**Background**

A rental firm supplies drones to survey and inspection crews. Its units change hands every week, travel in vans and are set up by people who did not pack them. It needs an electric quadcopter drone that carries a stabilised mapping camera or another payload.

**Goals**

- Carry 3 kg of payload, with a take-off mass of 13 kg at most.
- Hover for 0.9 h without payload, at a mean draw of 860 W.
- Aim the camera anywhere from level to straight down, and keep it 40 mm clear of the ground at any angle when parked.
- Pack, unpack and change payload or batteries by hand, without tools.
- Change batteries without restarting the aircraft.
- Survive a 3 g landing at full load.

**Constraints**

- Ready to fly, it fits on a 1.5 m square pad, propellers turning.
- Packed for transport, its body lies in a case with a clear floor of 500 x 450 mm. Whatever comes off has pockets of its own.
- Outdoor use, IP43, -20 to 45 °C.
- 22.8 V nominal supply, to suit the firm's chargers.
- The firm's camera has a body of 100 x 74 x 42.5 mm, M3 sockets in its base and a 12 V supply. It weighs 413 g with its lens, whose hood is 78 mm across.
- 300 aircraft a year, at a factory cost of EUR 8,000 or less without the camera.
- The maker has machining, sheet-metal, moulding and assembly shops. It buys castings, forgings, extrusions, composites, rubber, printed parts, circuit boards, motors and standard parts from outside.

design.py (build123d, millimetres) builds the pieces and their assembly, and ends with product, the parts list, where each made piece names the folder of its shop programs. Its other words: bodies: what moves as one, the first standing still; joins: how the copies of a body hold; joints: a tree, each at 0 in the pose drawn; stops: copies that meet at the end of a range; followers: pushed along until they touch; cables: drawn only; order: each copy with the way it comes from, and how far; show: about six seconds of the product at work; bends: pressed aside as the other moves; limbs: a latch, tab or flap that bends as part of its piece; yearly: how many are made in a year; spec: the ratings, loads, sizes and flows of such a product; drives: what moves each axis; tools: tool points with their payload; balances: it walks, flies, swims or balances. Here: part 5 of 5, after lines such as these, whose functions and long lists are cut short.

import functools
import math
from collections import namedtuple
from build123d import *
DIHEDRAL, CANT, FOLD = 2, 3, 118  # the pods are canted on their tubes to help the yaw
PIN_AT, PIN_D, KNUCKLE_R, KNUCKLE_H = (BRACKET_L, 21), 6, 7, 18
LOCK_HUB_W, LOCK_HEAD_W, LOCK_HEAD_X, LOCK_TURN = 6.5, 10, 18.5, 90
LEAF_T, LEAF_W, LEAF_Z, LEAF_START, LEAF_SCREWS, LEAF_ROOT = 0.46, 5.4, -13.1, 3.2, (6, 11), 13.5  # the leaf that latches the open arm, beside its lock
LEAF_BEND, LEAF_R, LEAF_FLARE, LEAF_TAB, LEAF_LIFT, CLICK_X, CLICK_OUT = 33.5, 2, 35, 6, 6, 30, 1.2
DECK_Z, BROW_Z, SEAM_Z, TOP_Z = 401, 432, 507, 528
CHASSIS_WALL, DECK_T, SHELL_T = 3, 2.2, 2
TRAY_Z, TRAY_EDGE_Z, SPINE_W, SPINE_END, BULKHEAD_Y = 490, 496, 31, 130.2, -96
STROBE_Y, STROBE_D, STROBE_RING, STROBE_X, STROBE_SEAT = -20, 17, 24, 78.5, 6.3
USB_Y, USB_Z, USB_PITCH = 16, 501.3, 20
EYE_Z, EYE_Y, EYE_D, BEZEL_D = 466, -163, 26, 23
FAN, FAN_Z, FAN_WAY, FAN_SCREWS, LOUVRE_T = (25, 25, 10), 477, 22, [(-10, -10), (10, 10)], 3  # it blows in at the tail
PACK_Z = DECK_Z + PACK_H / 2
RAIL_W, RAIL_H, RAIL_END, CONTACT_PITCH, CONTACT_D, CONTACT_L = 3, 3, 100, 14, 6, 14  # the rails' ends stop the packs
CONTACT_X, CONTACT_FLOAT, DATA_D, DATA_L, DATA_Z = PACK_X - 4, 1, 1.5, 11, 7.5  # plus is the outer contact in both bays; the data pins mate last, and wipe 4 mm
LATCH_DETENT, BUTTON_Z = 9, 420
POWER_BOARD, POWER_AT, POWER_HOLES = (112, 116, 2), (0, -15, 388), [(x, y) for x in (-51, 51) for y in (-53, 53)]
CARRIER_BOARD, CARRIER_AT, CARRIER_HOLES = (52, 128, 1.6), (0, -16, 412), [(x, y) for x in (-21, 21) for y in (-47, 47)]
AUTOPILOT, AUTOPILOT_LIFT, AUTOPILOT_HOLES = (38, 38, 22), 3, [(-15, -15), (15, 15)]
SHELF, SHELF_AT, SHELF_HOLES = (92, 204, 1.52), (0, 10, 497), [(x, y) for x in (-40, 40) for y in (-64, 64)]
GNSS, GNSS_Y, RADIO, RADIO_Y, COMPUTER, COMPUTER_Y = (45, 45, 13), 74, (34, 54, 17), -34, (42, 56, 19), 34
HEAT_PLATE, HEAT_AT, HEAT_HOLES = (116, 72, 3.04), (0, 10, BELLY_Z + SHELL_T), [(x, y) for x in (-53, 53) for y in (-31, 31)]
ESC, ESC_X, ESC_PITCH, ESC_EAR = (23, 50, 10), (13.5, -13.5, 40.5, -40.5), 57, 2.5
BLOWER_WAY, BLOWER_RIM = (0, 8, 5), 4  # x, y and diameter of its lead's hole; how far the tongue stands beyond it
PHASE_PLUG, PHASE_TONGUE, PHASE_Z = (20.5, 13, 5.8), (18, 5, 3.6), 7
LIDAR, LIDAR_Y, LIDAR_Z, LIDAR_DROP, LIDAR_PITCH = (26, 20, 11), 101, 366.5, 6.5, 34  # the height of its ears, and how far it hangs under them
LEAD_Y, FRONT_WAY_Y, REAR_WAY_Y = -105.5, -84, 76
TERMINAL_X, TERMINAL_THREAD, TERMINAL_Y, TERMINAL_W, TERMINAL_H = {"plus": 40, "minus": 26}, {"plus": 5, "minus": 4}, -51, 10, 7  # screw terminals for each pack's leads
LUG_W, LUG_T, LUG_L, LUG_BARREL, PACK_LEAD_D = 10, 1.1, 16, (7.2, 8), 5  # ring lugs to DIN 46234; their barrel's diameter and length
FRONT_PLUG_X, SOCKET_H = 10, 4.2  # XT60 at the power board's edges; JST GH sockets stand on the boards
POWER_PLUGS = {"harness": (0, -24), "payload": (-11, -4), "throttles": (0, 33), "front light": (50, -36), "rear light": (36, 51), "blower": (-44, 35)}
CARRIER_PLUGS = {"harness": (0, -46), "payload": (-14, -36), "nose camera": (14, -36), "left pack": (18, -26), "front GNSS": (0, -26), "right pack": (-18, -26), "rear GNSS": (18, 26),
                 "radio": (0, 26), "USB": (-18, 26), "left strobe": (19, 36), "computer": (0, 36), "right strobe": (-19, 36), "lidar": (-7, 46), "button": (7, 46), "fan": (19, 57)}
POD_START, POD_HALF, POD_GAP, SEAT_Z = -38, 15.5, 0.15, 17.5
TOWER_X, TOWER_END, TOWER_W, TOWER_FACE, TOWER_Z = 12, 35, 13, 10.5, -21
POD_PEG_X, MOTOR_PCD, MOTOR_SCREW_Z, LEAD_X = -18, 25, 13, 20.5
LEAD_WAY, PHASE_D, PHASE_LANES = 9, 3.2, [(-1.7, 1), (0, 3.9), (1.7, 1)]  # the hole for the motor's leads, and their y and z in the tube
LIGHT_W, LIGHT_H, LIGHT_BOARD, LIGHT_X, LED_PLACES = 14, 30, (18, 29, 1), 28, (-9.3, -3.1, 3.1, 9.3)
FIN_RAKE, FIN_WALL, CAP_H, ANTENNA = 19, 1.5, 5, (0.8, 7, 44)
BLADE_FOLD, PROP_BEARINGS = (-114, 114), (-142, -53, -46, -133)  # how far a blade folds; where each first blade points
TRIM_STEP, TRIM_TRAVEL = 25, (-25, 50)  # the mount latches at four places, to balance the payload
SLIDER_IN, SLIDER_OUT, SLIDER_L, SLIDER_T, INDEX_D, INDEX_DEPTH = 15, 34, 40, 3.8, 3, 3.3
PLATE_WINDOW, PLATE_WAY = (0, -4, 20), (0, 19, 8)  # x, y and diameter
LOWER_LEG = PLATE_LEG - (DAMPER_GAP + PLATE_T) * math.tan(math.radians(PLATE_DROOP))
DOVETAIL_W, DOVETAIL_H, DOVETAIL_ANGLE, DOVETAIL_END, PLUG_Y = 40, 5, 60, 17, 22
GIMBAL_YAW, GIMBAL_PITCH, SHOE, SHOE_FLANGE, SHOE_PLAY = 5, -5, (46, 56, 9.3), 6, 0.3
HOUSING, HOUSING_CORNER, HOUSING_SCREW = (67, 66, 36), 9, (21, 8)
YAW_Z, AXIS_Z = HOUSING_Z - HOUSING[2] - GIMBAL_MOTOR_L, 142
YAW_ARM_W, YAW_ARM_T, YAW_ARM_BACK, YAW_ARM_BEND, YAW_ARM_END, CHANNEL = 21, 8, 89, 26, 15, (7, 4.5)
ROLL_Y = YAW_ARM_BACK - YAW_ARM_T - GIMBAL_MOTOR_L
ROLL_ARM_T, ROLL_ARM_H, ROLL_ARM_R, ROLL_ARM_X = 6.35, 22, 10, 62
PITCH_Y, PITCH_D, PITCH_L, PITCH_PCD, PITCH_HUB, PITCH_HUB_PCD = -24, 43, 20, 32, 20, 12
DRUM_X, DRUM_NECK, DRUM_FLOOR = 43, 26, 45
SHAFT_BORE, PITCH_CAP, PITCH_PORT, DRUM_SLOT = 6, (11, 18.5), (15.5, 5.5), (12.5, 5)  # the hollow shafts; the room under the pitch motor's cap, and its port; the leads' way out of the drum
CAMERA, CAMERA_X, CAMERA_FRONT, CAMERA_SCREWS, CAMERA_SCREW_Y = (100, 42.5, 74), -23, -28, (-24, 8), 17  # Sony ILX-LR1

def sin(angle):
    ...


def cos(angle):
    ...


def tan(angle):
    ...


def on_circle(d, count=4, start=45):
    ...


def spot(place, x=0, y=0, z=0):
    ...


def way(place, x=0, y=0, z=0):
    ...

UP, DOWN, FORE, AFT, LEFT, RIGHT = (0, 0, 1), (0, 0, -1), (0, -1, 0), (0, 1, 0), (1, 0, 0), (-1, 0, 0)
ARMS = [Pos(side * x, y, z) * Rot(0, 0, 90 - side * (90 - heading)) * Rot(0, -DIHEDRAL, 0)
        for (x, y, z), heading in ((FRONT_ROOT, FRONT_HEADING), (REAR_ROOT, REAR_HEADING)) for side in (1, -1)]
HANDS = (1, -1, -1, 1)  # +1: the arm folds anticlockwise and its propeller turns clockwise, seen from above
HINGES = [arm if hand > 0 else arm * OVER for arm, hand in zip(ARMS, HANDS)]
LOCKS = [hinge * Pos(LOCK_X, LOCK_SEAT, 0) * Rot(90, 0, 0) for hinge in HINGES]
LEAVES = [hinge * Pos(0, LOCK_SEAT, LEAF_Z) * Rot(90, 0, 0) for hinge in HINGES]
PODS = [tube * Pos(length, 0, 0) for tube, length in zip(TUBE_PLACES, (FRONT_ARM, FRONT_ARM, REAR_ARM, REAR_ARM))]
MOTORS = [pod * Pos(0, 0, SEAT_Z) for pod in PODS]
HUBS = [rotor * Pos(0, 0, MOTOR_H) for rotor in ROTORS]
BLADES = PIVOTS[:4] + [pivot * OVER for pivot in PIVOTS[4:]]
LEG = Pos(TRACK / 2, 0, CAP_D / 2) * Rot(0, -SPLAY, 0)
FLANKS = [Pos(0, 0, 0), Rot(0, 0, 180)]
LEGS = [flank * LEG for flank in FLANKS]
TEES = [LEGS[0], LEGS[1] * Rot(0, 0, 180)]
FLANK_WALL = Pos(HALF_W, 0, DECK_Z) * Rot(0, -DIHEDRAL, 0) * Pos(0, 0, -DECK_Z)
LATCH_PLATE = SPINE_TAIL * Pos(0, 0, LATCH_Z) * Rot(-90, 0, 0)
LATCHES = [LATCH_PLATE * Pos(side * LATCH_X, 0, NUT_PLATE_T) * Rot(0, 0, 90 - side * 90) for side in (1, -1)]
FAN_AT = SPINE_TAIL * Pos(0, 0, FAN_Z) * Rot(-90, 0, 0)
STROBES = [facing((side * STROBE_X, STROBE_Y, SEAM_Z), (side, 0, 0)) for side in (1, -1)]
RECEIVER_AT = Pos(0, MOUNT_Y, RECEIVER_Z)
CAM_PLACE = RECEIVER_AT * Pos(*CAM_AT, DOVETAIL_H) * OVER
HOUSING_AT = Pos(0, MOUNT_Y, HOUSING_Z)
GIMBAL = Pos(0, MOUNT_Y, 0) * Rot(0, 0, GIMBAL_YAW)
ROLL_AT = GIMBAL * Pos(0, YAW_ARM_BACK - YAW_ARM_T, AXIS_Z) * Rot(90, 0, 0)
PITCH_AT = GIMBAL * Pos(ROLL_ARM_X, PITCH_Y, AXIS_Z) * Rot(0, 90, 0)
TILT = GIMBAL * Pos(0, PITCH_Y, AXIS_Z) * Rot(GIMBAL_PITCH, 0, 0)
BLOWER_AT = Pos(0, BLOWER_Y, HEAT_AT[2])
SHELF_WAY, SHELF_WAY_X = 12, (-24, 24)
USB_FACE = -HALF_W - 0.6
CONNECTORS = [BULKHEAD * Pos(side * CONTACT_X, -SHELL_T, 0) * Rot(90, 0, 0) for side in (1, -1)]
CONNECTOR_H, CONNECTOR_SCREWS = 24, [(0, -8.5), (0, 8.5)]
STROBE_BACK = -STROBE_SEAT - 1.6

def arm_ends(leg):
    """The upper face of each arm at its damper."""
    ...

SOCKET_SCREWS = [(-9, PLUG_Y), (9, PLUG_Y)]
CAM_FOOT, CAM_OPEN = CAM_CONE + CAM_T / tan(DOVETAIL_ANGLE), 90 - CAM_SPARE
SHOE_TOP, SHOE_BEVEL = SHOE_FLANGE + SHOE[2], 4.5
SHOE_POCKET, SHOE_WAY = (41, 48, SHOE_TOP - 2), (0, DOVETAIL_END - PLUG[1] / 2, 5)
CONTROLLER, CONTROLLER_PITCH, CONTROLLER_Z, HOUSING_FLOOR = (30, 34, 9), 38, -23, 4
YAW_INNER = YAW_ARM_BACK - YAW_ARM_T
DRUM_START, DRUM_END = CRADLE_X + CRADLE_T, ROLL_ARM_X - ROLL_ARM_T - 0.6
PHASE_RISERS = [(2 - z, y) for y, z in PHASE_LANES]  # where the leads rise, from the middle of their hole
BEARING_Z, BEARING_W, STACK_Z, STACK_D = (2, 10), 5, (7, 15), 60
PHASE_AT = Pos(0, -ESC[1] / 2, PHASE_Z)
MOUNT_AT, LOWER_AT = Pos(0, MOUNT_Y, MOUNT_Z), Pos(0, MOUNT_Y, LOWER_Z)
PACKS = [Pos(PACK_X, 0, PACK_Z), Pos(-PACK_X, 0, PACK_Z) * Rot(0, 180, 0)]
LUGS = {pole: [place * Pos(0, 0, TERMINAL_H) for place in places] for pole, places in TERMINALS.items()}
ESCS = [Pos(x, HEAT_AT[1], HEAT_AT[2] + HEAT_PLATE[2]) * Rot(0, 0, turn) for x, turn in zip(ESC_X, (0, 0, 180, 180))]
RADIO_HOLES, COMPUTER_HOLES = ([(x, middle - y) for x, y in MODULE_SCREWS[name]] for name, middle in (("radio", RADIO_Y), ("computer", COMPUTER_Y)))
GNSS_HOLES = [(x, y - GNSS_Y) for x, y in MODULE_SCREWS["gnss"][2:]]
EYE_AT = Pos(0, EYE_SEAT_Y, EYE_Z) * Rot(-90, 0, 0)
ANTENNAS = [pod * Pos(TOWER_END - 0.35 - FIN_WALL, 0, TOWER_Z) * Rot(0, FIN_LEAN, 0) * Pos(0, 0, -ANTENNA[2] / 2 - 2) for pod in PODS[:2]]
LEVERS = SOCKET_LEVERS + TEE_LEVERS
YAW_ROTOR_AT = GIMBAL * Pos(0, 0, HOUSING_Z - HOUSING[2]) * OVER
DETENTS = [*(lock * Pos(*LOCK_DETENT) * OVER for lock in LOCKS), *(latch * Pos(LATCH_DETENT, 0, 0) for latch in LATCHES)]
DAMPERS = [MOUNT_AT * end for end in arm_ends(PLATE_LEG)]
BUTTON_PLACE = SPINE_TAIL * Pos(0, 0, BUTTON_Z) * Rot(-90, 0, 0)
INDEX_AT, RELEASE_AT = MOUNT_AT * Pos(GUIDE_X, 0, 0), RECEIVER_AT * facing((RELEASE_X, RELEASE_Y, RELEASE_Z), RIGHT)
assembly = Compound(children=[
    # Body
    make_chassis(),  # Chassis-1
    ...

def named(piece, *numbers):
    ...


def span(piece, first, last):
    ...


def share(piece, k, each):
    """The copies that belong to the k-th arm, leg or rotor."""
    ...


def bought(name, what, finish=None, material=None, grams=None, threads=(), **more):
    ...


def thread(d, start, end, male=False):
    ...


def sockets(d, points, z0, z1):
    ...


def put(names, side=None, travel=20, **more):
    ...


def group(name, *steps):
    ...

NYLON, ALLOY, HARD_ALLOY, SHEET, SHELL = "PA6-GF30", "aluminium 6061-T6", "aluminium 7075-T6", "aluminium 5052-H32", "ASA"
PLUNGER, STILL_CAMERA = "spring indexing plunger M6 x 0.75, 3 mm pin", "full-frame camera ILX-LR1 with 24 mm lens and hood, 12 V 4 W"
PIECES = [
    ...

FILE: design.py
    *(piece for pole, d in TERMINAL_THREAD.items() for piece in (
        bought(f"{pole.capitalize()} terminal", f"solder-in screw terminal M{d}, 10 x 10, 85 A", "tin", "brass C360", 4.5, sockets(d, [(0, 0)], TERMINAL_H, 0)),
        bought(f"{pole.capitalize()} lug", f"crimped ring lug DIN 46234 {d}-10, with shrink sleeve", "tin", "copper", 2.3),
        bought(f"{pole.capitalize()} washer", f"DIN137 M{d}", "stainless steel"), bought(f"{pole.capitalize()} screw", f"ISO7380 M{d}x8", "stainless steel"))),
    bought("Power button", "sealed push button 7 mm, 12 V 0.1 A", "black plastic", "PA6", 3, [thread(7, (0, 0, -SHELL_T), (0, 0, 3), True)]),
    bought("Button nut", "panel nut M7 x 0.75", "stainless steel", "stainless steel 304", 0.5, [thread(7, (0, 0, 0), (0, 0, 1.8))]),
    bought("Autopilot", "flight controller module with three IMUs, 5 V 2.5 W", "#1f4f9c anodised", ALLOY, 35, sockets(2.5, AUTOPILOT_HOLES, 0, 6)),
    bought("GNSS receiver", "GNSS receiver module with compass, 5 V 0.5 W", "black plastic", "ABS", 32, sockets(2.5, GNSS_HOLES, 0, 6)),
    bought("Radio", "2.4 GHz IP radio module for video and control, with Ethernet and remote ID, 12 V 5 W", "#303238 anodised", ALLOY, 55, sockets(2.5, RADIO_HOLES, 0, 6)),
    bought("Computer", "companion computer module with two Ethernet ports and a video encoder, 5 V 6 W", "aluminium", ALLOY, 65, sockets(2.5, COMPUTER_HOLES, 0, 6)),
    bought("Antenna", "2.4 GHz printed dipole antenna, lacquered, with its lead potted on", "green", "FR4", 1), bought("Lidar", "lidar altimeter module, 5 V 0.5 W", "black plastic", "ABS", 12),
    bought("Nose camera", "FPV camera module, 5 V 1 W", "#0c0c0e plastic", "ABS", 12), bought("Camera window", "glass window 18 x 1.5", "clear", "glass", 1),
    bought("Strobe LED", "LED strobe module, 12 V 1 W", "white plastic", "PC", 2),
    bought("USB socket", "sealed USB-C panel socket, IP67", "black plastic", "PBT-GF30", 4, sockets(2.5, [(-USB_PITCH / 2, 0), (USB_PITCH / 2, 0)], 0, -6)),
    bought("Payload socket", "spring contact socket, 20 poles", "black plastic", "PBT-GF30", 3, sockets(2.5, SOCKET_SCREWS, DOVETAIL_H, 0.2)),
    bought("Payload plug", "contact pad plug, 20 poles", "black plastic", "PBT-GF30", 2),
    bought("Gimbal controller", "three-axis gimbal controller module with a USB to Ethernet video encoder, 12 V 2 W", "#303238 anodised", ALLOY, 16),
    bought("Camera IMU", "gyro and accelerometer module, 5 V 0.05 W", "black plastic", "FR4", 0.6),
    bought("Camera", STILL_CAMERA, "#1c1c1e paint", ALLOY, 243, sockets(3, [(x - CAMERA_X, CAMERA_SCREW_Y) for x in CAMERA_SCREWS], -CAMERA[2] / 2, 6.5 - CAMERA[2] / 2)),
    bought("Camera lens", STILL_CAMERA, "#101012 plastic", ALLOY, 170),
]

CORNERS, SIDES = ("front left", "front right", "rear left", "rear right"), ("left", "right")
TUBES = [f"{corner.capitalize()} arm tube-1" for corner in CORNERS]
TAILS = named("Antenna fin", 1, 2) + named("Pod cap", 1, 2)
BLADE_NAMES = named("Blade CW", 1, 2) + span("Blade CCW", 1, 4) + named("Blade CW", 3, 4)
bodies, joins, joints, stops, drives, followers, limbs = {"frame": ["Chassis-1"]}, [], [], [], [], [], []

def hinge(name, on, moves, place, axis, **more):
    joints.append({"name": name, "type": "hinge", "on": on, "moves": moves, "at": spot(place), "axis": way(place, *axis), **more})


def slide(name, on, moves, place, axis, **more):
    joints.append({"name": name, "type": "slide", "on": on, "moves": moves, "at": spot(place), "axis": axis, **more})


def stop(joint, at, *between):
    stops.append({"joint": joint, "at": at, "between": list(between)})


def join(how, host, names):
    joins.extend([name, host, how] for name in ([names] if isinstance(names, str) else names))


def detent(name, on, k, host, track):
    """The k-th ball plunger, pressed into its host; its spring keeps the ball on the track."""
    ball, body = f"Detent ball-{k + 1}", f"Detent body-{k + 1}"
    bodies[name] = [ball]
    slide(name, on, name, DETENTS[k], way(DETENTS[k], z=-1), range=[0, 0.8], holds_by=[ball, body])
    followers.append({"joint": name, "between": [ball, track], "toward": -1})
    join("press", host, body)


for k, corner in enumerate(CORNERS):
    n, arm, rotor, lock, latch = k + 1, f"{corner} arm", f"{corner} rotor", f"{corner} lock", f"{corner} latch"
    bodies[arm] = [*(f"{piece}-{n}" for piece in ("Root sleeve", "Catch pin", "Click pin", "Motor pod", "Pod clamp", "Light board", "Light lens", "Motor stator")), f"Hinge liner-{2 * n}", TUBES[k], TAILS[k],
                   *named("Catch screw", n), *(named("Antenna", n) + named("Pod grommet", n) if k < 2 else []),
                   *(name for piece, each in (("Hinge bush", 2), ("Cross screw", 2), ("Motor bearing outer", 2), ("Pod insert", 4), ("Pod screw", 4), ("Motor limiter", 4), ("Motor screw", 4)) for name in share(piece, k, each))]
    bodies[rotor] = [*(f"{piece}-{n}" for piece in ("Motor rotor", "Motor spacer", "Propeller hub", "Hub plate")), *named("Shaft screw", n),
                     *(name for piece, each in (("Motor bearing inner", 2), ("Hub screw", 4), ("Blade sleeve", 2), ("Blade washer", 2), ("Blade spring", 2), ("Thrust washer", 2), ("Sleeve washer", 4), ("Blade screw", 2), ("Blade nut", 2)) for name in share(piece, k, each))]
    bodies[lock] = [f"Arm lock-{n}", f"Detent body-{n}"]
    hinge(lock, "frame", lock, LOCKS[k], UP, range=[0, LOCK_TURN], holds_by=[f"Arm lock washer-{n}", f"Arm lock-{n}"])
    detent(f"{corner} detent", lock, k, f"Arm lock-{n}", f"Hinge bracket-{n}")
    limbs.append({"name": latch, "of": f"Arm latch-{n}", "box": [[LEAF_ROOT, -LEAF_W, -1], [LEAF_BEND + 2 * LEAF_TAB, LEAF_W, 2 * LEAF_TAB]],
                  "at": spot(LEAVES[k], LEAF_ROOT, 0, LEAF_T), "axis": way(LEAVES[k], y=-1), "range": [0, LEAF_LIFT]})
    first = {f"{CORNERS[k + 2]} lock": LOCK_TURN, f"{CORNERS[k + 2]} latch": LEAF_LIFT, f"{CORNERS[k + 2]} fold": FOLD} if k < 2 else {}  # the rear arms fold first
    # The disc springs' drag, about 1 N m, keeps a folded arm folded
    hinge(f"{corner} fold", "frame", arm, HINGES[k] * Pos(*PIN_AT), UP, range=[0, FOLD], after={**first, lock: LOCK_TURN, latch: LEAF_LIFT}, holds_by=[f"Arm lock-{n}", f"Catch pin-{n}"])
    hinge(rotor, arm, rotor, MOTORS[k], UP)
    stop(lock, 0, f"Arm lock-{n}", f"Catch pin-{n}")
    stop(lock, LOCK_TURN, f"Arm lock-{n}", f"Stop pin-{n}")
    for end in (0, FOLD):
        stop(f"{corner} fold", end, f"Root sleeve-{n}", f"Hinge bracket-{n}")
    # The blades lift 21 N at 2,950 rpm and 0.6 N m, 28 N at 3,400 rpm and 0.8 N m, and 55 N at 4,750 rpm and 1.6 N m; the motor gives 0.04 N m an ampere
    drives.append({"joint": rotor, "by": [f"Motor stator-{n}", f"Motor rotor-{n}"], "rated": 0.9, "peak": 1.7, "speed": 4850 * 6})
    for j in (2 * k, 2 * k + 1):
        blade = f"{corner} blade {j % 2 + 1}"
        bodies[blade] = [BLADE_NAMES[j]]
        hinge(blade, rotor, blade, BLADES[j], (0, 0, -HANDS[k]), range=list(BLADE_FOLD), holds_by=[f"Blade spring-{j + 1}", BLADE_NAMES[j]])
        for end in BLADE_FOLD:
            stop(blade, end, BLADE_NAMES[j], f"Propeller hub-{n}")
    join("press", f"Root sleeve-{n}", [*share("Hinge bush", k, 2), f"Click pin-{n}", f"Hinge liner-{2 * n}"])
    join("press", f"Hinge bracket-{n}", [f"Stop pin-{n}", f"Hinge grommet-{n}", f"Hinge liner-{2 * n - 1}", *share("Bracket dowel", k, 2)])
    join("press", f"Motor pod-{n}", share("Pod insert", k, 4) + share("Motor limiter", k, 4))
    join("press", f"Speed controller-{n}", f"Phase plug-{n}")
    join("press", f"Motor stator-{n}", share("Motor bearing outer", k, 2))
    join("glue", f"Root sleeve-{n}", TUBES[k])
    join("glue", f"Pod clamp-{n}", TAILS[k])
    join("glue", f"Light lens-{n}", f"Light board-{n}")

for k, side in enumerate(SIDES):
    n, pack, lock = k + 1, f"{side} battery", f"{side} battery lock"
    bodies[pack], bodies[lock] = named("Battery", n), named("Battery lock", n)
    hinge(lock, "frame", lock, LATCHES[k], (0, 0, 2 * k - 1), range=[0, 90], holds_by=[f"Wave washer-{n}", f"Battery lock-{n}"])
    detent(f"{side} battery detent", "frame", k + 4, "Battery lock plate-1", f"Battery lock-{n}")
    slide(pack, "frame", pack, PACKS[k], AFT, range=[0, 200], comes_out=True, after={lock: 90}, holds_by=[f"Battery lock-{n}", f"Battery-{n}"])
    stop(pack, 0, f"Battery-{n}", "Chassis-1")
    stop(lock, 0, f"Battery lock-{n}", f"Stop pin-{(5, 8)[k]}")
    stop(lock, 90, f"Battery lock-{n}", f"Stop pin-{(6, 7)[k]}")
    join("glue", f"Antenna fin-{n}", f"Antenna-{n}")
    join("press", f"Motor pod-{n}", f"Pod grommet-{n}")
    join("glue", f"Strobe dome-{n}", [f"Strobe LED-{n}", "Upper body-1"])
    join("press", f"Leg socket-{n}", f"Clamp insert-{n}")
    join("press", f"Skid tee-{n}", f"Clamp insert-{n + 2}")
    join("clamp", f"Leg tube-{n}", [f"Leg socket-{n}", f"Skid tee-{n}"])
    join("snap", f"Leg tube-{n}", f"Leg pin-{n}")
    join("clamp", f"Skid tube-{n}", share("Skid collar", k, 2))
    join("press", f"Skid tube-{n}", share("Skid cap", k, 2))

for host, names in (("Chassis-1", span("Chassis insert", 1, 16)), ("Upper body-1", span("Tray insert", 1, 6) + span("Shelf insert", 1, 4)), ("Nose-1", span("Nose insert", 1, 2)), ("Lid-1", span("Accessory insert", 1, 9)),
                    ("Belly-1", span("Belly insert", 1, 6)), ("Battery lock plate-1", span("Stop pin", 5, 8)), ("Avionics shelf-1", span("Shelf grommet", 1, 2)),
                    ("Upper damper plate-1", "Mount grommet-1"), ("Lower damper plate-1", "Mount grommet-2"), ("Yaw arm-1", "Gimbal grommet-1"), ("Roll arm-1", "Roll grommet-1"),
                    ("Heat plate-1", "Blower grommet-1")):
    join("press", host, names)
join("glue", "Chassis-1", [*span("Leg bridge", 1, 2), *span("Vent plug", 1, 2)])
join("glue", "Belly-1", span("Slot seal", 1, 2) + span("Outlet mesh", 1, 2))
join("solder", "Power board-1", span("Plus terminal", 1, 2) + span("Minus terminal", 1, 2))
join("glue", "Power board-1", span("Terminal guard", 1, 2))
join("glue", "Heat plate-1", "Heat sink-1")  # with heat-conducting epoxy
join("glue", "Upper body-1", span("Pack buffer", 1, 2))
join("glue", "Pitch drum-1", "Camera IMU-1")
for k in range(4):
    join("press", f"Damper-{k + 1}", named("Damper plug", k + 1, k + 5))
join("press", "Lid-1", ["Front lid seal-1", "Rear lid seal-1"])
join("linked", "Safety lanyard-1", ["Upper damper plate-1", "Lower damper plate-1"])
join("glue", "Nose-1", "Camera bezel-1")
join("glue", "Camera bezel-1", "Camera window-1")
join("glue", "Payload shoe-1", "Payload plug-1")

# The lower plate floats on the dampers, which are buttoned into both plates; here they move as one
bodies["mount"] = ["Upper damper plate-1", "Lower damper plate-1", "Latch body-1", "Release body-1", "Dovetail receiver-1", "Payload socket-1", "Safety lanyard-1", *span("Rail slider", 1, 2),
                   *span("Slider screw", 1, 4), *span("Damper", 1, 4), *span("Damper plug", 1, 8), *span("Mount screw", 1, 4), *span("Mount grommet", 1, 2), *span("Payload socket screw", 1, 2)]
bodies["mount latch"], bodies["payload release"], bodies["payload lever"] = ["Latch pin-1"], ["Release pin-1"], ["Payload lever-1", *named("Lever pivot", 1), "Wave washer-3"]
bodies["gimbal base"] = ["Payload shoe-1", "Payload plug-1", "Gimbal housing-1", "Gimbal controller-1", "Yaw stator-1", *span("Housing screw", 1, 8), *span("Sensor screw", 5, 6)]
bodies["yaw arm"] = ["Yaw rotor-1", "Yaw arm-1", "Yaw arm cover-1", "Gimbal grommet-1", "Roll stator-1", *span("Cover screw", 1, 4), *span("Gimbal screw", 1, 8)]
bodies["roll arm"] = ["Roll rotor-1", "Roll arm-1", "Roll grommet-1", "Pitch stator-1", *span("Gimbal screw", 9, 12), *span("Pitch motor screw", 1, 4)]
bodies["camera"] = ["Pitch rotor-1", "Pitch drum-1", "Camera IMU-1", "Camera cradle-1", "Camera-1", "Camera lens-1", *span("Cradle screw", 1, 3), *span("Camera screw", 1, 2)]
slide("payload slide", "frame", "mount", MOUNT_AT, AFT, range=list(TRIM_TRAVEL), after={"mount latch": INDEX_DEPTH}, holds_by=["Latch pin-1", "Payload rail-1"])
slide("mount latch", "mount", "mount latch", INDEX_AT, DOWN, range=[0, INDEX_DEPTH], holds_by=["Latch pin-1", "Latch body-1"])
slide("payload release", "mount", "payload release", RELEASE_AT, LEFT, range=[0, INDEX_DEPTH], holds_by=["Release pin-1", "Release body-1"])
hinge("payload lever", "mount", "payload lever", CAM_PLACE, UP, range=[0, CAM_OPEN], holds_by=["Wave washer-3", "Dovetail receiver-1"])
# The legs also come off, by their pins and clamps
slide("dovetail", "mount", "gimbal base", RECEIVER_AT, FORE, range=[0, 50], comes_out=True, after={"payload lever": CAM_OPEN, "payload release": INDEX_DEPTH}, holds_by=["Release pin-1", "Payload shoe-1"])
stop("dovetail", 0, "Payload plug-1", "Payload socket-1")
for end in TRIM_TRAVEL:
    stop("payload slide", end, "Rail slider-1", "Payload rail-1")
stop("payload lever", 0, "Payload lever-1", "Payload shoe-1")
stop("payload lever", CAM_OPEN, "Payload lever-1", "Dovetail receiver-1")
hinge("gimbal yaw", "gimbal base", "yaw arm", YAW_ROTOR_AT, DOWN, range=[-320 - GIMBAL_YAW, 320 - GIMBAL_YAW])
hinge("gimbal roll", "yaw arm", "roll arm", ROLL_AT, UP, range=[-45, 45])
hinge("gimbal pitch", "roll arm", "camera", PITCH_AT, UP, range=[-30 - GIMBAL_PITCH, 90 - GIMBAL_PITCH])
# Motors of this size give 0.04 N m for the root of a watt: they last at 3 W, and peak at 8 W
drives += [{"joint": f"gimbal {axis.lower()}", "by": [f"{axis} stator-1", f"{axis} rotor-1"], "rated": 0.07, "peak": 0.11, "speed": 180} for axis in ("Yaw", "Roll", "Pitch")]


def arm_steps(k):
    """One arm, built aside, then pinned to its bracket."""
    n, arm, pod, name = k + 1, ARMS[k], PODS[k], f"{CORNERS[k]} arm"
    out, up, down, top, under, lock = way(arm, x=1), way(arm, z=1), way(arm, z=-1), way(pod, z=1), way(pod, z=-1), way(LOCKS[k], z=1)
    return [
        # The motor comes built by its maker: the bearings are pressed into the bare stator by their outer rings; the rotor slides in, and no press force passes the balls
        group(f"{name} motor", put(f"Motor stator-{n}"), put([f"Motor bearing outer-{2 * k + 1}", f"Motor bearing inner-{2 * k + 1}"], under), put(f"Motor spacer-{n}", top),
              put([f"Motor bearing outer-{2 * k + 2}", f"Motor bearing inner-{2 * k + 2}"], top), put(f"Motor rotor-{n}", top, 30), put(named("Shaft screw", n), under)),
        group(f"{name} light", put(f"Light lens-{n}"), put(f"Light board-{n}", way(pod, x=-1))),
        group(f"{name} pod", put(f"Motor pod-{n}"), put(share("Pod insert", k, 4), under), put(share("Motor limiter", k, 4), under), *[put(f"Pod grommet-{n}", under)][:k < 2],
              put(f"@{name} motor", top), put(share("Motor screw", k, 4), under, 30), put(f"@{name} light", under, 30)),
        *([group(f"{name} fin", put(TAILS[k]), put(f"Antenna-{n}", way(ANTENNAS[k], z=1), 50))] if k < 2 else []),
        group(name, put(f"Root sleeve-{n}"), put(f"Hinge bush-{2 * k + 1}", up), put(f"Hinge bush-{2 * k + 2}", down), put([f"Catch pin-{n}", f"Click pin-{n}"], lock),
              put(named("Catch screw", n), way(HINGES[k], z=1)), put(f"Hinge liner-{2 * n}", way(arm, x=-1)), put(TUBES[k], out, 45),
              put(named("Cross screw", 2 * k + 1), up), put(named("Cross screw", 2 * k + 2), down), put(f"@{name} pod", top, 35), put(f"Pod clamp-{n}", under, 35), put(share("Pod screw", k, 4), under),
              put(f"@{name} fin" if k < 2 else TAILS[k], under)),
        put(f"@{name}", out, 40), put(f"Hinge pin-{n}", up, 36), put(f"Thrust sleeve-{n}", down),
        # The springs go on free, on the screw's shoulder; the screw loads them as it goes home against the pin
        group(f"{name} springs", put(named("Pin screw", n)), put(f"Hinge spring-{2 * n}", up), put(f"Hinge spring-{2 * n - 1}", up)), put(f"@{name} springs", down),
        put(f"Arm latch-{n}", lock), put(share("Leaf screw", k, 2), lock),
        group(f"{name} lock", put(f"Arm lock-{n}"), put([f"Detent body-{n}", f"Detent ball-{n}"], way(LOCKS[k], z=-1))),
        put(f"@{name} lock", lock), put(f"Arm lock washer-{n}", lock), put(named("Arm lock pivot", n), lock)]


def propeller_steps(k):
    n, name, top, under = k + 1, f"{CORNERS[k]} propeller", way(HUBS[k], z=1), way(HUBS[k], z=-1)
    return [group(name, put(f"Propeller hub-{n}"), put(share("Blade sleeve", k, 2), top), put(share("Sleeve washer", k, 4)[::2], under), put(share("Blade screw", k, 2), under, 25), put(share("Blade washer", k, 2), top),
                  put(BLADE_NAMES[2 * k:2 * k + 2], top, 30), put(share("Blade spring", k, 2), top), put(share("Thrust washer", k, 2), top), put(f"Hub plate-{n}", top), put(share("Sleeve washer", k, 4)[1::2], top), put(share("Blade nut", k, 2), top)),
            put(f"@{name}", top), put(share("Hub screw", k, 4), top, 25)]


def leg_steps(k):
    n, name, tee, up = k + 1, f"{SIDES[k]} leg", TEES[k], way(LEGS[k], z=1)
    return [group(name, put(f"Skid tee-{n}"), put(f"Clamp insert-{n + 2}", AFT), put(f"Skid tube-{n}", AFT, 250),
                  *(put(f"{piece}-{2 * k + j}", side, travel) for piece, travel in (("Skid collar", 180), ("Skid cap", 35)) for j, side in ((1, AFT), (2, FORE))),
                  put(f"Leg tube-{n}", up, 40), put(named("Tee screw", n), FORE, 32), put(f"Tee nut-{n}", AFT), put(f"Thumb lever-{n + 2}", FORE), put(f"Leg pin-{n}", up, 65)),
            put(f"@{name}", way(LEGS[k], z=-1), 45), put(f"Thumb lever-{n}", way(LEVERS[k], z=1))]


ACROSS, ALONG = way(GIMBAL, x=1), way(GIMBAL, y=1)
BACK_ACROSS, AHEAD = way(GIMBAL, x=-1), way(GIMBAL, y=-1)
TAIL_OUT, TAIL_IN = way(LATCH_PLATE, z=1), way(LATCH_PLATE, z=-1)
order = [
    put("Chassis-1"), put(span("Chassis insert", 1, 8), DOWN), put(span("Chassis insert", 9, 16), UP), put(span("Vent plug", 1, 2), FORE),
    *(step for k, arm in enumerate(ARMS) for step in (
        group(f"{CORNERS[k]} bracket", put(f"Hinge bracket-{k + 1}"), put(share("Bracket dowel", k, 2), way(arm, x=-1), 10), put(f"Stop pin-{k + 1}", way(LOCKS[k], z=1), 10)),
        put(f"Hinge nut plate-{k + 1}", path=[list(way(arm, x=-6)), [0, 0, -70]]), put(f"@{CORNERS[k]} bracket", way(arm, x=1)),
        put(f"Hinge grommet-{k + 1}", way(arm, x=1), 35), put(share("Bracket screw", k, 4), way(arm, x=1), 35), put(f"Hinge liner-{2 * k + 1}", way(arm, x=1)))),
    put(span("Leg bridge", 1, 2), DOWN, 40),
    *(step for k, wall in enumerate(flank * FLANK_WALL for flank in FLANKS) for step in (
        put(f"Leg socket-{k + 1}", way(wall, x=1)), put(share("Socket washer", k, 4), way(wall, x=1)), put(share("Socket screw", k, 4), way(wall, x=1)), put(f"Clamp insert-{k + 1}", way(LEVERS[k], z=-1)))),
    group("power board", put("Power board-1"), put(span("Plus terminal", 1, 2) + span("Minus terminal", 1, 2), DOWN), put(span("Terminal guard", 1, 2), DOWN)),
    put("@power board", DOWN, 40), put(span("Board screw", 1, 4), DOWN, 30),
    *(step for k in range(4) for step in arm_steps(k)),
    group("lock plate", put("Battery lock plate-1"), put(span("Stop pin", 5, 8), TAIL_OUT), *(put([f"Detent body-{n}", f"Detent ball-{n}"], TAIL_OUT) for n in (5, 6))),
    group("upper body", put("Upper body-1"), put(span("Tray insert", 1, 6) + span("Shelf insert", 1, 4), UP), put(span("Battery connector", 1, 2), way(CONNECTORS[0], z=1), 30), put(span("Connector screw", 1, 4), way(CONNECTORS[0], z=-1)),
          put(span("Pack buffer", 1, 2), way(CONNECTORS[0], z=-1)), put("Lock nut plate-1", TAIL_IN), put("@lock plate", TAIL_OUT), put(span("Lock plate screw", 1, 4), TAIL_OUT),
          put("Fan-1", TAIL_IN), put("Fan louvre-1", TAIL_OUT), put(span("Fan screw", 1, 2), TAIL_OUT),
          put("USB socket-1", path=[[7, 0, 0], [0, 0, 20]]), put(span("USB screw", 1, 2), RIGHT), put("Power button-1", TAIL_IN, 25), put("Button nut-1", TAIL_OUT)),
    # The packs' leads drop through the deck lug first, and are screwed to the power board from below
    put("@upper body", UP, 40), put(span("Shell screw", 1, 6), UP, 110),
    *(put(span(f"Plus {piece}", 1, 2) + span(f"Minus {piece}", 1, 2), DOWN) for piece in ("lug", "washer", "screw")),
    # The carrier board's leads are plugged in on the bench, and go down with it
    group("autopilot", put("Carrier board-1"), put("Autopilot-1", UP), put(span("Module screw", 9, 10), DOWN)),
    put("@autopilot", UP, 100), put(span("Board screw", 5, 8), UP, 100),
    # The belly's leads are plugged in while it hangs 100 mm below the chassis
    group("heat plate", put("Heat plate-1"), put("Heat sink-1", DOWN), put("Blower grommet-1", UP), put("Blower-1", DOWN), put(span("Blower screw", 1, 2), DOWN)),
    group("belly", put("Belly-1"), put(span("Belly insert", 1, 6), DOWN), put("Slot seal-1", UP), put("Slot seal-2", UP), put(span("Outlet mesh", 1, 2), UP), put("@heat plate", UP, 30), put(span("Heat plate screw", 1, 4), DOWN),
          put(span("Speed controller", 1, 4), UP), put(span("Controller screw", 1, 8), UP), put(span("Phase plug", 1, 2), FORE, 8), put(span("Phase plug", 3, 4), AFT, 8), put("Lidar-1", UP), put(span("Sensor screw", 3, 4), UP)),
    put("@belly", DOWN, 30), put(span("Belly screw", 1, 8), DOWN),
    group("nose", put("Nose-1"), put(span("Nose insert", 1, 2), UP), put("Camera bezel-1", FORE), put("Camera window-1", FORE), put("Nose camera-1", AFT), put(span("Sensor screw", 1, 2), AFT)),
    put("@nose", UP, 80), put(span("Shell screw", 7, 8), UP, 80),
    group("shelf", put("Avionics shelf-1"), put(span("Shelf grommet", 1, 2), UP), put(span("GNSS receiver", 1, 2), UP), put(span("Module screw", 1, 4), DOWN), put(["Radio-1", "Computer-1"], DOWN), put(span("Module screw", 5, 8), UP)),
    put("@shelf", UP, 40), put(span("Shelf screw", 1, 4), UP),
    *(step for k, strobe in enumerate(STROBES) for step in (group(f"{SIDES[k]} strobe", put(f"Strobe dome-{k + 1}"), put(f"Strobe LED-{k + 1}", way(strobe, z=-1))), put(f"@{SIDES[k]} strobe", UP))),
    group("lid", put("Lid-1"), put(span("Accessory insert", 1, 9), UP), put(["Front lid seal-1", "Rear lid seal-1"], DOWN)), put("@lid", UP, 30), put(span("Lid screw", 1, 8), UP, 25),
    put(span("Rail slider", 1, 2), DOWN), put(span("Payload rail", 1, 2), DOWN), put(span("Rail screw", 1, 6), DOWN),
    group("upper plate", put("Upper damper plate-1"), put("Mount grommet-1", UP)), put("@upper plate", DOWN), put(span("Slider screw", 1, 4), DOWN), put(["Latch body-1", "Latch pin-1"], DOWN),
    *(step for k in range(2) for step in leg_steps(k)),
    *(step for k in range(4) for step in propeller_steps(k)),
    # The locks of packs and payload stand shut, so they go on after them; in use both slide past their open locks
    put(span("Battery", 1, 2), AFT, 240), put(span("Battery lock", 1, 2), TAIL_OUT), put(span("Wave washer", 1, 2), TAIL_OUT), put(span("Lock pivot", 1, 2), TAIL_OUT),
    group("shoe", put("Payload shoe-1"), put("Payload plug-1", UP)),
    group("yaw arm", put("Yaw arm-1"), put("Gimbal grommet-1", UP)),
    group("drum", put("Pitch drum-1"), put("Camera IMU-1", ACROSS)),
    group("gimbal", put(["Yaw stator-1", "Yaw rotor-1"]), put("Gimbal housing-1", UP), put(span("Housing screw", 5, 8), UP, 45), put("Gimbal controller-1", UP, 35), put(span("Sensor screw", 5, 6), UP, 35),
          put("@shoe", UP), put(named("Housing screw", 1, 3), FORE), put(named("Housing screw", 2, 4), AFT),
          put("@yaw arm", DOWN), put(span("Gimbal screw", 1, 4), DOWN), put("Yaw arm cover-1", AHEAD), put(span("Cover screw", 1, 4), AHEAD),
          put(["Roll stator-1", "Roll rotor-1"], AHEAD), put(span("Gimbal screw", 5, 8), ALONG), put("Roll arm-1", AHEAD), put("Roll grommet-1", AHEAD), put(span("Gimbal screw", 9, 12), AHEAD),
          put(["Pitch stator-1", "Pitch rotor-1"], ACROSS, 30), put(span("Pitch motor screw", 1, 4), BACK_ACROSS), put("@drum", BACK_ACROSS), put("Camera cradle-1", BACK_ACROSS),
          put(span("Cradle screw", 1, 3), BACK_ACROSS, 30), put(["Camera-1", "Camera lens-1"], way(TILT, y=-1), 50), put(span("Camera screw", 1, 2), way(TILT, z=-1))),
    group("payload", put("Dovetail receiver-1"), put("Payload socket-1", DOWN), put(span("Payload socket screw", 1, 2), UP), put("@gimbal", FORE, 60),
          put(["Release body-1", "Release pin-1"], LEFT), put("Payload lever-1", RIGHT), put("Wave washer-3", UP), put(named("Lever pivot", 1), UP), put("Lower damper plate-1", UP), put("Mount grommet-2", UP), put(span("Mount screw", 1, 4), UP),
          *(put(f"Damper-{k + 1}", way(end, z=1), 10) for k, end in enumerate(arm_ends(LOWER_LEG)))),
    put("@payload", DOWN), *(put(f"Damper plug-{n + k}", way(damper, z=side), 6) for n, side in ((1, 1), (5, -1)) for k, damper in enumerate(DAMPERS)), put("Safety lanyard-1", in_place="threaded"),
]


def cable(d, finish, *runs):
    """Runs of (body, corner, corner, ...); each corner is rounded to a little over three diameters."""
    marks = [(body, Vector(*point)) for body, *points in runs for point in points]
    ways = [(b - a).normalized() for (_, a), (_, b) in zip(marks, marks[1:])]
    through = [(*marks[0], ways[0])]
    for (body, corner), coming, going in zip(marks[1:], ways, ways[1:]):
        back = 3.2 * d * tan(coming.get_angle(going) / 2)
        through += [(body, corner - coming * back, coming), (body, corner + going * back, going)] if back > 0.2 else [(body, corner, going)]
    cables.append({"d": d, "finish": f"{finish} rubber", "through": [[body, list(point), list(heading)] for body, point, heading in (*through, (*marks[-1], ways[-1]))]})


def beside(offset, *runs):
    """The corners of a lead that lies beside a loom's middle line, each as a run; the offset turns with the loom."""
    marks = [(body, Vector(*point)) for body, *points in runs for point in points]
    ways = [(b - a).normalized() for (_, a), (_, b) in zip(marks, marks[1:])]
    offset, lead = Vector(offset), []
    for (body, corner), coming, going in zip(marks, ways[:1] + ways, ways + ways[-1:]):
        offset -= coming * (offset.dot(coming + going) / coming.dot(coming + going))
        lead.append((body, tuple(corner + offset)))
        offset -= going * offset.dot(going)
    return lead


def rising(name, z):
    """From a socket of the carrier board straight up."""
    x, y = CARRIER_PLUGS[name]
    return (x, y + CARRIER_AT[1], CARRIER_AT[2] + CARRIER_BOARD[2] + SOCKET_H), (x, y + CARRIER_AT[1], z)


def hanging(name, z, side=1, across=0):
    """From a socket under the power board straight down."""
    x, y = POWER_PLUGS[name]
    return (side * x + across, y + POWER_AT[1], POWER_AT[2] - POWER_BOARD[2] - SOCKET_H), (side * x + across, y + POWER_AT[1], z)


def rear_loop(side, lane, z):
    """A bight in the tail, behind the lidar."""
    return (side * 35 + lane, 82, z), (side * 35 + lane, 116 + side * lane, z), (side * 3 - lane, 116 + side * lane, z + 7)


def local(place, *points):
    return [spot(place, *point) for point in points]


# Supply rails
#   22.8 V (26.1 V full): each 22 Ah pack > blind-mate plug, plus outermost in both bays > 8 AWG pair with ring lugs, M5 on plus and M4 on minus > screw terminals in a guard > shunts > ideal diode of two transistors > bus.
#     38 A mean; 60 A in loaded hover, which either side bears alone; 170 A peak from both. The packs' own switches cut it, on a short and on the power button, whose line they pull up through their data pins.
#   Bus > XT60 > 12 AWG pair > one 60 A speed controller for each motor > phase plug > three 12 AWG phases through hinge and tube: 20 A in loaded hover, 42 A at peak.
#     The throttles come from the autopilot. No brakes, no encoders; the controllers freewheel, as the diodes take no current back.
#   Bus > a fuse and a converter for each of five rails, so that no accessory can take down autopilot or radio. Each pin of the small plugs bears 1 A.
#   On the power board. 5 V, 0.7 A of 3 A: autopilot, and two GNSS receivers (CAN) behind a resettable fuse.
#     12 V, 2.8 A at peak of 3 A: 2.5 A for the gimbal on four pins; arm lights and strobes, each behind a resettable fuse and on a low-side switch. 18 V, 1 A: the payload socket. Five pins return the payload's current.
#   On the carrier board. 12 V, 0.4 A of 1 A: the radio alone. 5 V, 1.7 A of 2 A: computer, nose camera, lidar (I2C, like the packs' gauges) and fan.
#   Gimbal: payload plug > controller > yaw motor and its slip ring > four leads of 30 AWG cores, 0.7 A at most: three phases and four encoder wires each for roll and pitch,
#     four wires for the IMU, and six for the camera's 12 V and USB. They pass the hollow shafts of roll and pitch, and take the turn by twisting there.
#   Video: camera > USB > gimbal controller > Ethernet > payload socket > computer, which also encodes the nose camera > Ethernet > radio > antennas.
#   Bus > a resettable fuse > the heat sink's blower, 0.1 A, which runs whenever the packs are on.
# Air: the fan blows 1 l/s in at the tail, past computer and radio, down the deck's ways, past the power board, and out through the belly; it takes the avionics' 16 W away at 14 K.
#   Outside the belly, the blower draws 1.8 l/s from below and drives it along the heat sink's fins.
cables = []
POWER_FRONT, POWER_REAR, PLUG_Z = POWER_AT[1] - POWER_BOARD[1] / 2, POWER_AT[1] + POWER_BOARD[1] / 2, POWER_AT[2] - POWER_BOARD[2] - 4.5
ESC_FRONT, ESC_REAR, ESC_TOP = HEAT_AT[1] - ESC[1] / 2, HEAT_AT[1] + ESC[1] / 2, HEAT_AT[2] + HEAT_PLATE[2] + ESC[2]
HINGE_RUN = (-28, -52)  # how far the leads run straight before a front and a rear hinge
ESC_Z, UNDER_SHELF, OVER_SHELF = ESC_TOP - 2.5, SHELF_AT[2] - 25, SHELF_AT[2] + 9

TRAY_RUN = (TRAY_Z + SHELL_T + SHELF_AT[2]) / 2

# What runs to the belly or to the shelf lies in a loop, so that either can stand 100 mm off while it is plugged in
for k, (side, name) in enumerate(zip((1, -1), SIDES)):
    inner, outer = ESC_X[k], ESC_X[k + 2]
    for pole, colour, lug in ((1, "red", LUGS["plus"][k]), (-1, "black", LUGS["minus"][k])):
        x = side * (CONTACT_X + pole * CONTACT_PITCH / 2)
        cable(PACK_LEAD_D, colour, ("frame", (x, LEAD_Y, PACK_Z - CONNECTOR_H / 2), (x, LEAD_Y, DECK_Z - 9), *(spot(lug, 0, y, LUG_BARREL[0] / 2) for y in (-LUG_L - 13, LUG_BARREL[1] - LUG_L))))
        x, lane = inner + 3.6 * pole, side * 3.6 * pole
        cable(3.2, colour, ("frame", (x, POWER_REAR, PLUG_Z), (x, 104 - lane, PLUG_Z), (inner + side * 29 - 3.6 * pole, 104 - lane, PLUG_Z - 3), (inner + side * 29 - 3.6 * pole, 68, PLUG_Z - 3),
                            (x + 4 * pole, 46, ESC_TOP - 3), (x + 4 * pole, ESC_REAR, ESC_TOP - 3)))
        x = side * FRONT_PLUG_X - 3.6 * pole
        cable(3.2, colour, ("frame", (x, POWER_FRONT, PLUG_Z), (x, -108, PLUG_Z), (x + side * 21, -108, ESC_TOP - 1), (x + side * 21, -44, ESC_TOP - 1), (outer - 7.5 * pole, -27, ESC_TOP - 3), (outer - 7.5 * pole, ESC_FRONT, ESC_TOP - 3)))
    for x in (inner, outer):
        cable(1.2, "white", ("frame", *hanging("throttles", ESC_TOP + 4, across=x / 12), (x / 12, -36, ESC_TOP + 4), (x, -36, ESC_TOP + 4), (x, HEAT_AT[1], ESC_TOP + 4), (x, HEAT_AT[1], ESC_TOP)))
    cable(2, "black", ("frame", *rising(f"{name} pack", 445), (side * 18, LEAD_Y, 445), (side * (CONTACT_X - 11), LEAD_Y, 445)))
    cable(1.6, "black", ("frame", *rising(f"{name} strobe", UNDER_SHELF - 12), (side * 24, STROBE_Y, UNDER_SHELF + 3), (side * 24, STROBE_Y, TRAY_RUN), (side * 56, STROBE_Y, TRAY_RUN), spot(STROBES[k], z=STROBE_BACK - 1)))

# The leads lie in a bight before each hinge, which draws 35 mm of them as it folds; they cross it in a braided sleeve, over the liners' round mouths
for k, (corner, arm, pod, side, up) in enumerate(zip(CORNERS, ARMS, PODS, (1, -1, 1, -1), (1, 1, -1, -1))):
    body, x, plug = f"{corner} arm", ESC_X[k], spot(ESCS[k] * PHASE_AT, y=-PHASE_PLUG[1])
    for lane, (y, z), (riser, _), colour in zip((-3.4, 0, 3.4), PHASE_LANES, PHASE_RISERS, ("black", "red", "yellow")):
        turn = spot(arm, HINGE_RUN[k // 2], up * y, up * z)
        slack = [(x + lane, -140 - side * lane, ESC_Z), (*turn[:2], ESC_Z + 4)] if k < 2 else rear_loop(side, lane, ESC_Z)
        cable(PHASE_D, colour, ("frame", (x + lane, *plug[1:]), *slack, turn, spot(arm, -10, up * y, up * z)),
              (body, *local(pod, (POD_START, y, z), (LEAD_X + riser, y, z), (LEAD_X + riser, y, SEAT_Z + STACK_Z[0]))))
    turn = spot(arm, HINGE_RUN[k // 2], up * -1.5, up * -1.8)
    slack = [*hanging("front light", 370, side), (side * 52, -114, 370), (side * 17, -118, 376), (side * 17, -136, 376), (*turn[:2], 376)] if k < 2 else [*hanging("rear light", 373, side), *rear_loop(side, 0, 373)]
    cable(2, "grey", ("frame", *slack, turn, spot(arm, -10, up * -1.5, up * -1.8)), (body, *local(pod, (POD_START, -1.5, -1.8), (LIGHT_X - SOCKET_H, 0, -1.8))))
    if k < 2:
        radio, turn = (side * 8, SHELF_AT[1] + RADIO_Y - RADIO[1] / 2, SHELF_AT[2] - 9), spot(arm, HINGE_RUN[0], 1.5, -1.8)
        cable(1.4, "black", ("frame", radio, (side * 10, -135, radio[2]), (side * 10, -135, 478), (side * 10, FRONT_WAY_Y - 5, 478), (side * 10, FRONT_WAY_Y - 5, 386), (side * 12, -138, 386), (*turn[:2], 386), turn, spot(arm, -10, 1.5, -1.8)),
              (body, *local(pod, (POD_START, 1.5, -1.8), (LEAD_X, 0, -1.8), (LEAD_X, 0, TOWER_Z - 4)), spot(ANTENNAS[k], -ANTENNA[0], 0, 10)))

GNSS_FACE, RADIO_UNDER, COMPUTER_UNDER, LOOP_Z = GNSS_Y - GNSS[1] / 2, SHELF_AT[2] - RADIO[2], SHELF_AT[2] - COMPUTER[2], (450, 468)
cable(3.4, "black", ("frame", *hanging("harness", 370), (0, FRONT_WAY_Y, 370), (0, FRONT_WAY_Y, 436), *rising("harness", 436)[::-1]))
for name, side, end in (("front GNSS", -1, -88), ("rear GNSS", 1, 80)):
    x = side * SHELF_WAY_X[1]
    cable(2, "black", ("frame", *rising(name, LOOP_Z[0]), *((x, end, z) for z in LOOP_Z), (x, SHELF_AT[1], LOOP_Z[1]), (x, SHELF_AT[1], OVER_SHELF), (side * 14, SHELF_AT[1] + side * GNSS_FACE, OVER_SHELF)))
cable(2.5, "black", ("frame", *rising("USB", UNDER_SHELF - 12), (-22, 9, UNDER_SHELF), (-22, 9, TRAY_RUN), (-48, 9, TRAY_RUN), (-56, USB_Y, USB_Z), (USB_FACE + 16, USB_Y, USB_Z)))
for name, x, end, y, z in (("radio", 5, -70, -12, RADIO_UNDER), ("computer", 0, 95, 44, COMPUTER_UNDER)):
    cable(2.5, "black", ("frame", *rising(name, LOOP_Z[0]), *((x, end, z) for z in LOOP_Z), (x, y, LOOP_Z[1]), (x, y, z)))
cable(2.5, "blue", ("frame", *((8, SHELF_AT[1] + y, SHELF_AT[2] - 9) for y in (RADIO_Y + RADIO[1] / 2, COMPUTER_Y - COMPUTER[1] / 2))))
cable(1.6, "black", ("frame", *rising("button", BUTTON_Z + 10), (0, 90, BUTTON_Z), spot(BUTTON_PLACE, z=-19)))
cable(1.6, "black", ("frame", *rising("fan", 440), (19, 100, 440), (19, 100, FAN_Z), spot(FAN_AT, FAN[0] / 2 - 0.5, 0, -SHELL_T - FAN[2])))
cable(2, "black", ("frame", *rising("lidar", 432), (-4, REAR_WAY_Y, 432), (-4, REAR_WAY_Y, 383), (-4, 126, 392), (3.5, 126, 379), (3.5, 56, 377), (5, 56, 364), (5, LIDAR_Y - LIDAR[1] / 2, 364)))
cable(1.6, "black", ("frame", *hanging("blower", 374.5, -1), (26, 52, 374.5), (26, 92, 366), (0, 84, 370), *(spot(BLOWER_AT, *BLOWER_WAY[:2], z) for z in (13, 0))))
cable(2, "black", ("frame", *rising("nose camera", EYE_Z), (0, -110, EYE_Z), spot(EYE_AT, z=14)))
# The payload's signals, its Ethernet and its supply
for (d, colour, start), (x, y) in zip(((2, "black", [*rising("payload", 440), (-8, FRONT_WAY_Y + 2, 440), (-8, FRONT_WAY_Y + 2, 391)]),
                                       (2.5, "blue", [(-10, 30, COMPUTER_UNDER), (-10, 30, LOOP_Z[1]), (-10, 95, LOOP_Z[1]), (-10, 95, LOOP_Z[0]), (-5, FRONT_WAY_Y + 2, LOOP_Z[0]), (-5, FRONT_WAY_Y + 2, 391)]),
                                       (2.5, "red", [*hanging("payload", 373, -1), (3.5, -60, 373), (3.5, -95, 373), (3.5, -108, 389)])), on_circle(2.9, 3, 120)):
    cable(d, colour, ("frame", *start, (x, -140, 389), (x, -140, 369)), ("mount", spot(MOUNT_AT, x, PLATE_WAY[1] + y, 18), spot(RECEIVER_AT, x, PLATE_WAY[1] + y, DOVETAIL_H)))

cable(3, "black", ("gimbal base", *local(HOUSING_AT, (*SHOE_WAY[:2], SHOE_TOP), (*SHOE_WAY[:2], CONTROLLER_Z + CONTROLLER[2]))))
cable(4.8, "black", ("gimbal base", *local(HOUSING_AT, (0, 0, CONTROLLER_Z), (0, 0, -HOUSING[2] - 4))))
# The gimbal's loom: down the yaw arm's channel, through the roll shaft, tied over the roll arm, and by the pitch motor's cap into its shaft
CHANNEL_R, LANE, LOOM_OVER, PORT_X = YAW_ARM_BEND - YAW_ARM_T + CHANNEL[1] / 2, 1.1, ROLL_ARM_H / 2 + 3, ROLL_ARM_X + PITCH_PORT[0]
BEND_Y, BEND_Z, LOOM_DIP, LOOM_Y = YAW_ARM_BACK - YAW_ARM_BEND, YAW_Z - YAW_ARM_BEND, YAW_Z - YAW_ARM_T - 2, ROLL_Y - ROLL_ARM_T - 6
DOWN_YAW_ARM = [(0, 0, YAW_Z), (0, 0, LOOM_DIP), (0, 16, LOOM_DIP), (0, 34, BEND_Z + CHANNEL_R), *((0, BEND_Y + CHANNEL_R * sin(a), BEND_Z + CHANNEL_R * cos(a)) for a in (10, 33, 57, 80)), (0, BEND_Y + CHANNEL_R, AXIS_Z + 12)]
ALONG_ROLL_ARM = [(0, ROLL_Y, 0), (0, LOOM_Y, 0), (24, LOOM_Y, 0), (44, LOOM_Y, LOOM_OVER), (66, 26, LOOM_OVER), (PORT_X, 12, 0), (PORT_X, PITCH_Y + PITCH_D / 2, 0), (PORT_X, PITCH_Y, 0), (ROLL_ARM_X, PITCH_Y, 0)]
LOOM = (("yaw arm", *local(GIMBAL, *DOWN_YAW_ARM, (0, BEND_Y + CHANNEL_R, AXIS_Z), (0, YAW_INNER - 8, AXIS_Z))), ("roll arm", *local(GIMBAL * Pos(0, 0, AXIS_Z), *ALONG_ROLL_ARM)))
ROLL_LEAD, PITCH_LEAD, CAMERA_LEAD, IMU_LEAD = (beside(way(GIMBAL, x * LANE, y * LANE), *LOOM) for x, y in ((-1, -1), (-1, 1), (1, 1), (1, -1)))
NECK_X, CAMERA_PORT_Y = DRUM_START + 2.5, CAMERA_FRONT - PITCH_Y + 36.5
cable(2, "black", *ROLL_LEAD[:len(DOWN_YAW_ARM)], ("yaw arm", spot(GIMBAL, -LANE, YAW_INNER, AXIS_Z + 5)))
cable(2, "black", *PITCH_LEAD[:-2])
cable(2, "black", *CAMERA_LEAD, ("camera", *local(TILT, (DRUM_FLOOR + 2, 0, -LANE), (NECK_X + 1, 0, -LANE), (NECK_X + 1, 27, -LANE), (DRUM_FLOOR + 4, CAMERA_PORT_Y, -14),
                                                  (DRUM_FLOOR + 4, CAMERA_PORT_Y, -36), (CAMERA_X + CAMERA[0] / 2 + 2, CAMERA_PORT_Y, -31))))
cable(1.4, "black", *IMU_LEAD, ("camera", *local(TILT, (DRUM_FLOOR + 2, 0, LANE), (NECK_X, 0, LANE), (NECK_X, DRUM_SLOT[0], LANE), (DRUM_FLOOR, DRUM_SLOT[0], LANE))))

product = {
    "name": "Industrial quadcopter drone", "yearly": 300,
    "pieces": {name: piece for entry in PIECES for name, piece in entry.items()},
    "bodies": bodies, "joins": joins, "joints": joints, "stops": stops, "followers": followers, "limbs": limbs, "drives": drives, "order": order, "cables": cables,
    "bends": [[f"Pack buffer-{n}", f"Battery-{n}"] for n in (1, 2)],
    "balances": True,
    "tools": [{"on": "Dovetail receiver-1", "at": spot(RECEIVER_AT, 24, 0, 2), "payload_kg": 3}],
    "show": [{"move": {"gimbal pitch": 60, "gimbal yaw": -50}, "seconds": 1},
             {"light": True, "move": {**{f"{corner} rotor": -770 * hand * up for corner, hand, up in zip(CORNERS, HANDS, (1, 1, -1, -1))}, "gimbal yaw": 50, "gimbal roll": 20}, "seconds": 2, "steady": True},
             {"move": {"gimbal pitch": 0, "gimbal yaw": 0, "gimbal roll": 0, **{f"{corner} {joint}": turn for corner in CORNERS for joint, turn in (("lock", LOCK_TURN), ("latch", LEAF_LIFT))}}, "seconds": 1},
             {"move": {f"{corner} fold": 105 for corner in CORNERS[2:]}, "seconds": 1}, {"move": {f"{corner} fold": 90 for corner in CORNERS[:2]}, "seconds": 1}],
    # 8.5 kg with its batteries, and an estimated 0.9 kg of gimbal, camera and lens; power and run time are those without a payload
    "spec": {"grams": 8500 + 900, "volts": 22.8, "watts": 860, "run_hours": 0.9, "ip": 43, "celsius": [-20, 45], "use": "outdoor",
             # A rotor's peak thrust, on a front arm and on a rear arm; one leg's share of a 3 g landing at 11.5 kg
             "loads": [*({"on": f"Motor pod-{k + 1}", "newtons": 55, "way": UP, "at": spot(MOTORS[k])} for k in (0, 2)), {"on": "Skid tee-1", "newtons": 170, "way": UP, "at": spot(LEG)}]},
}
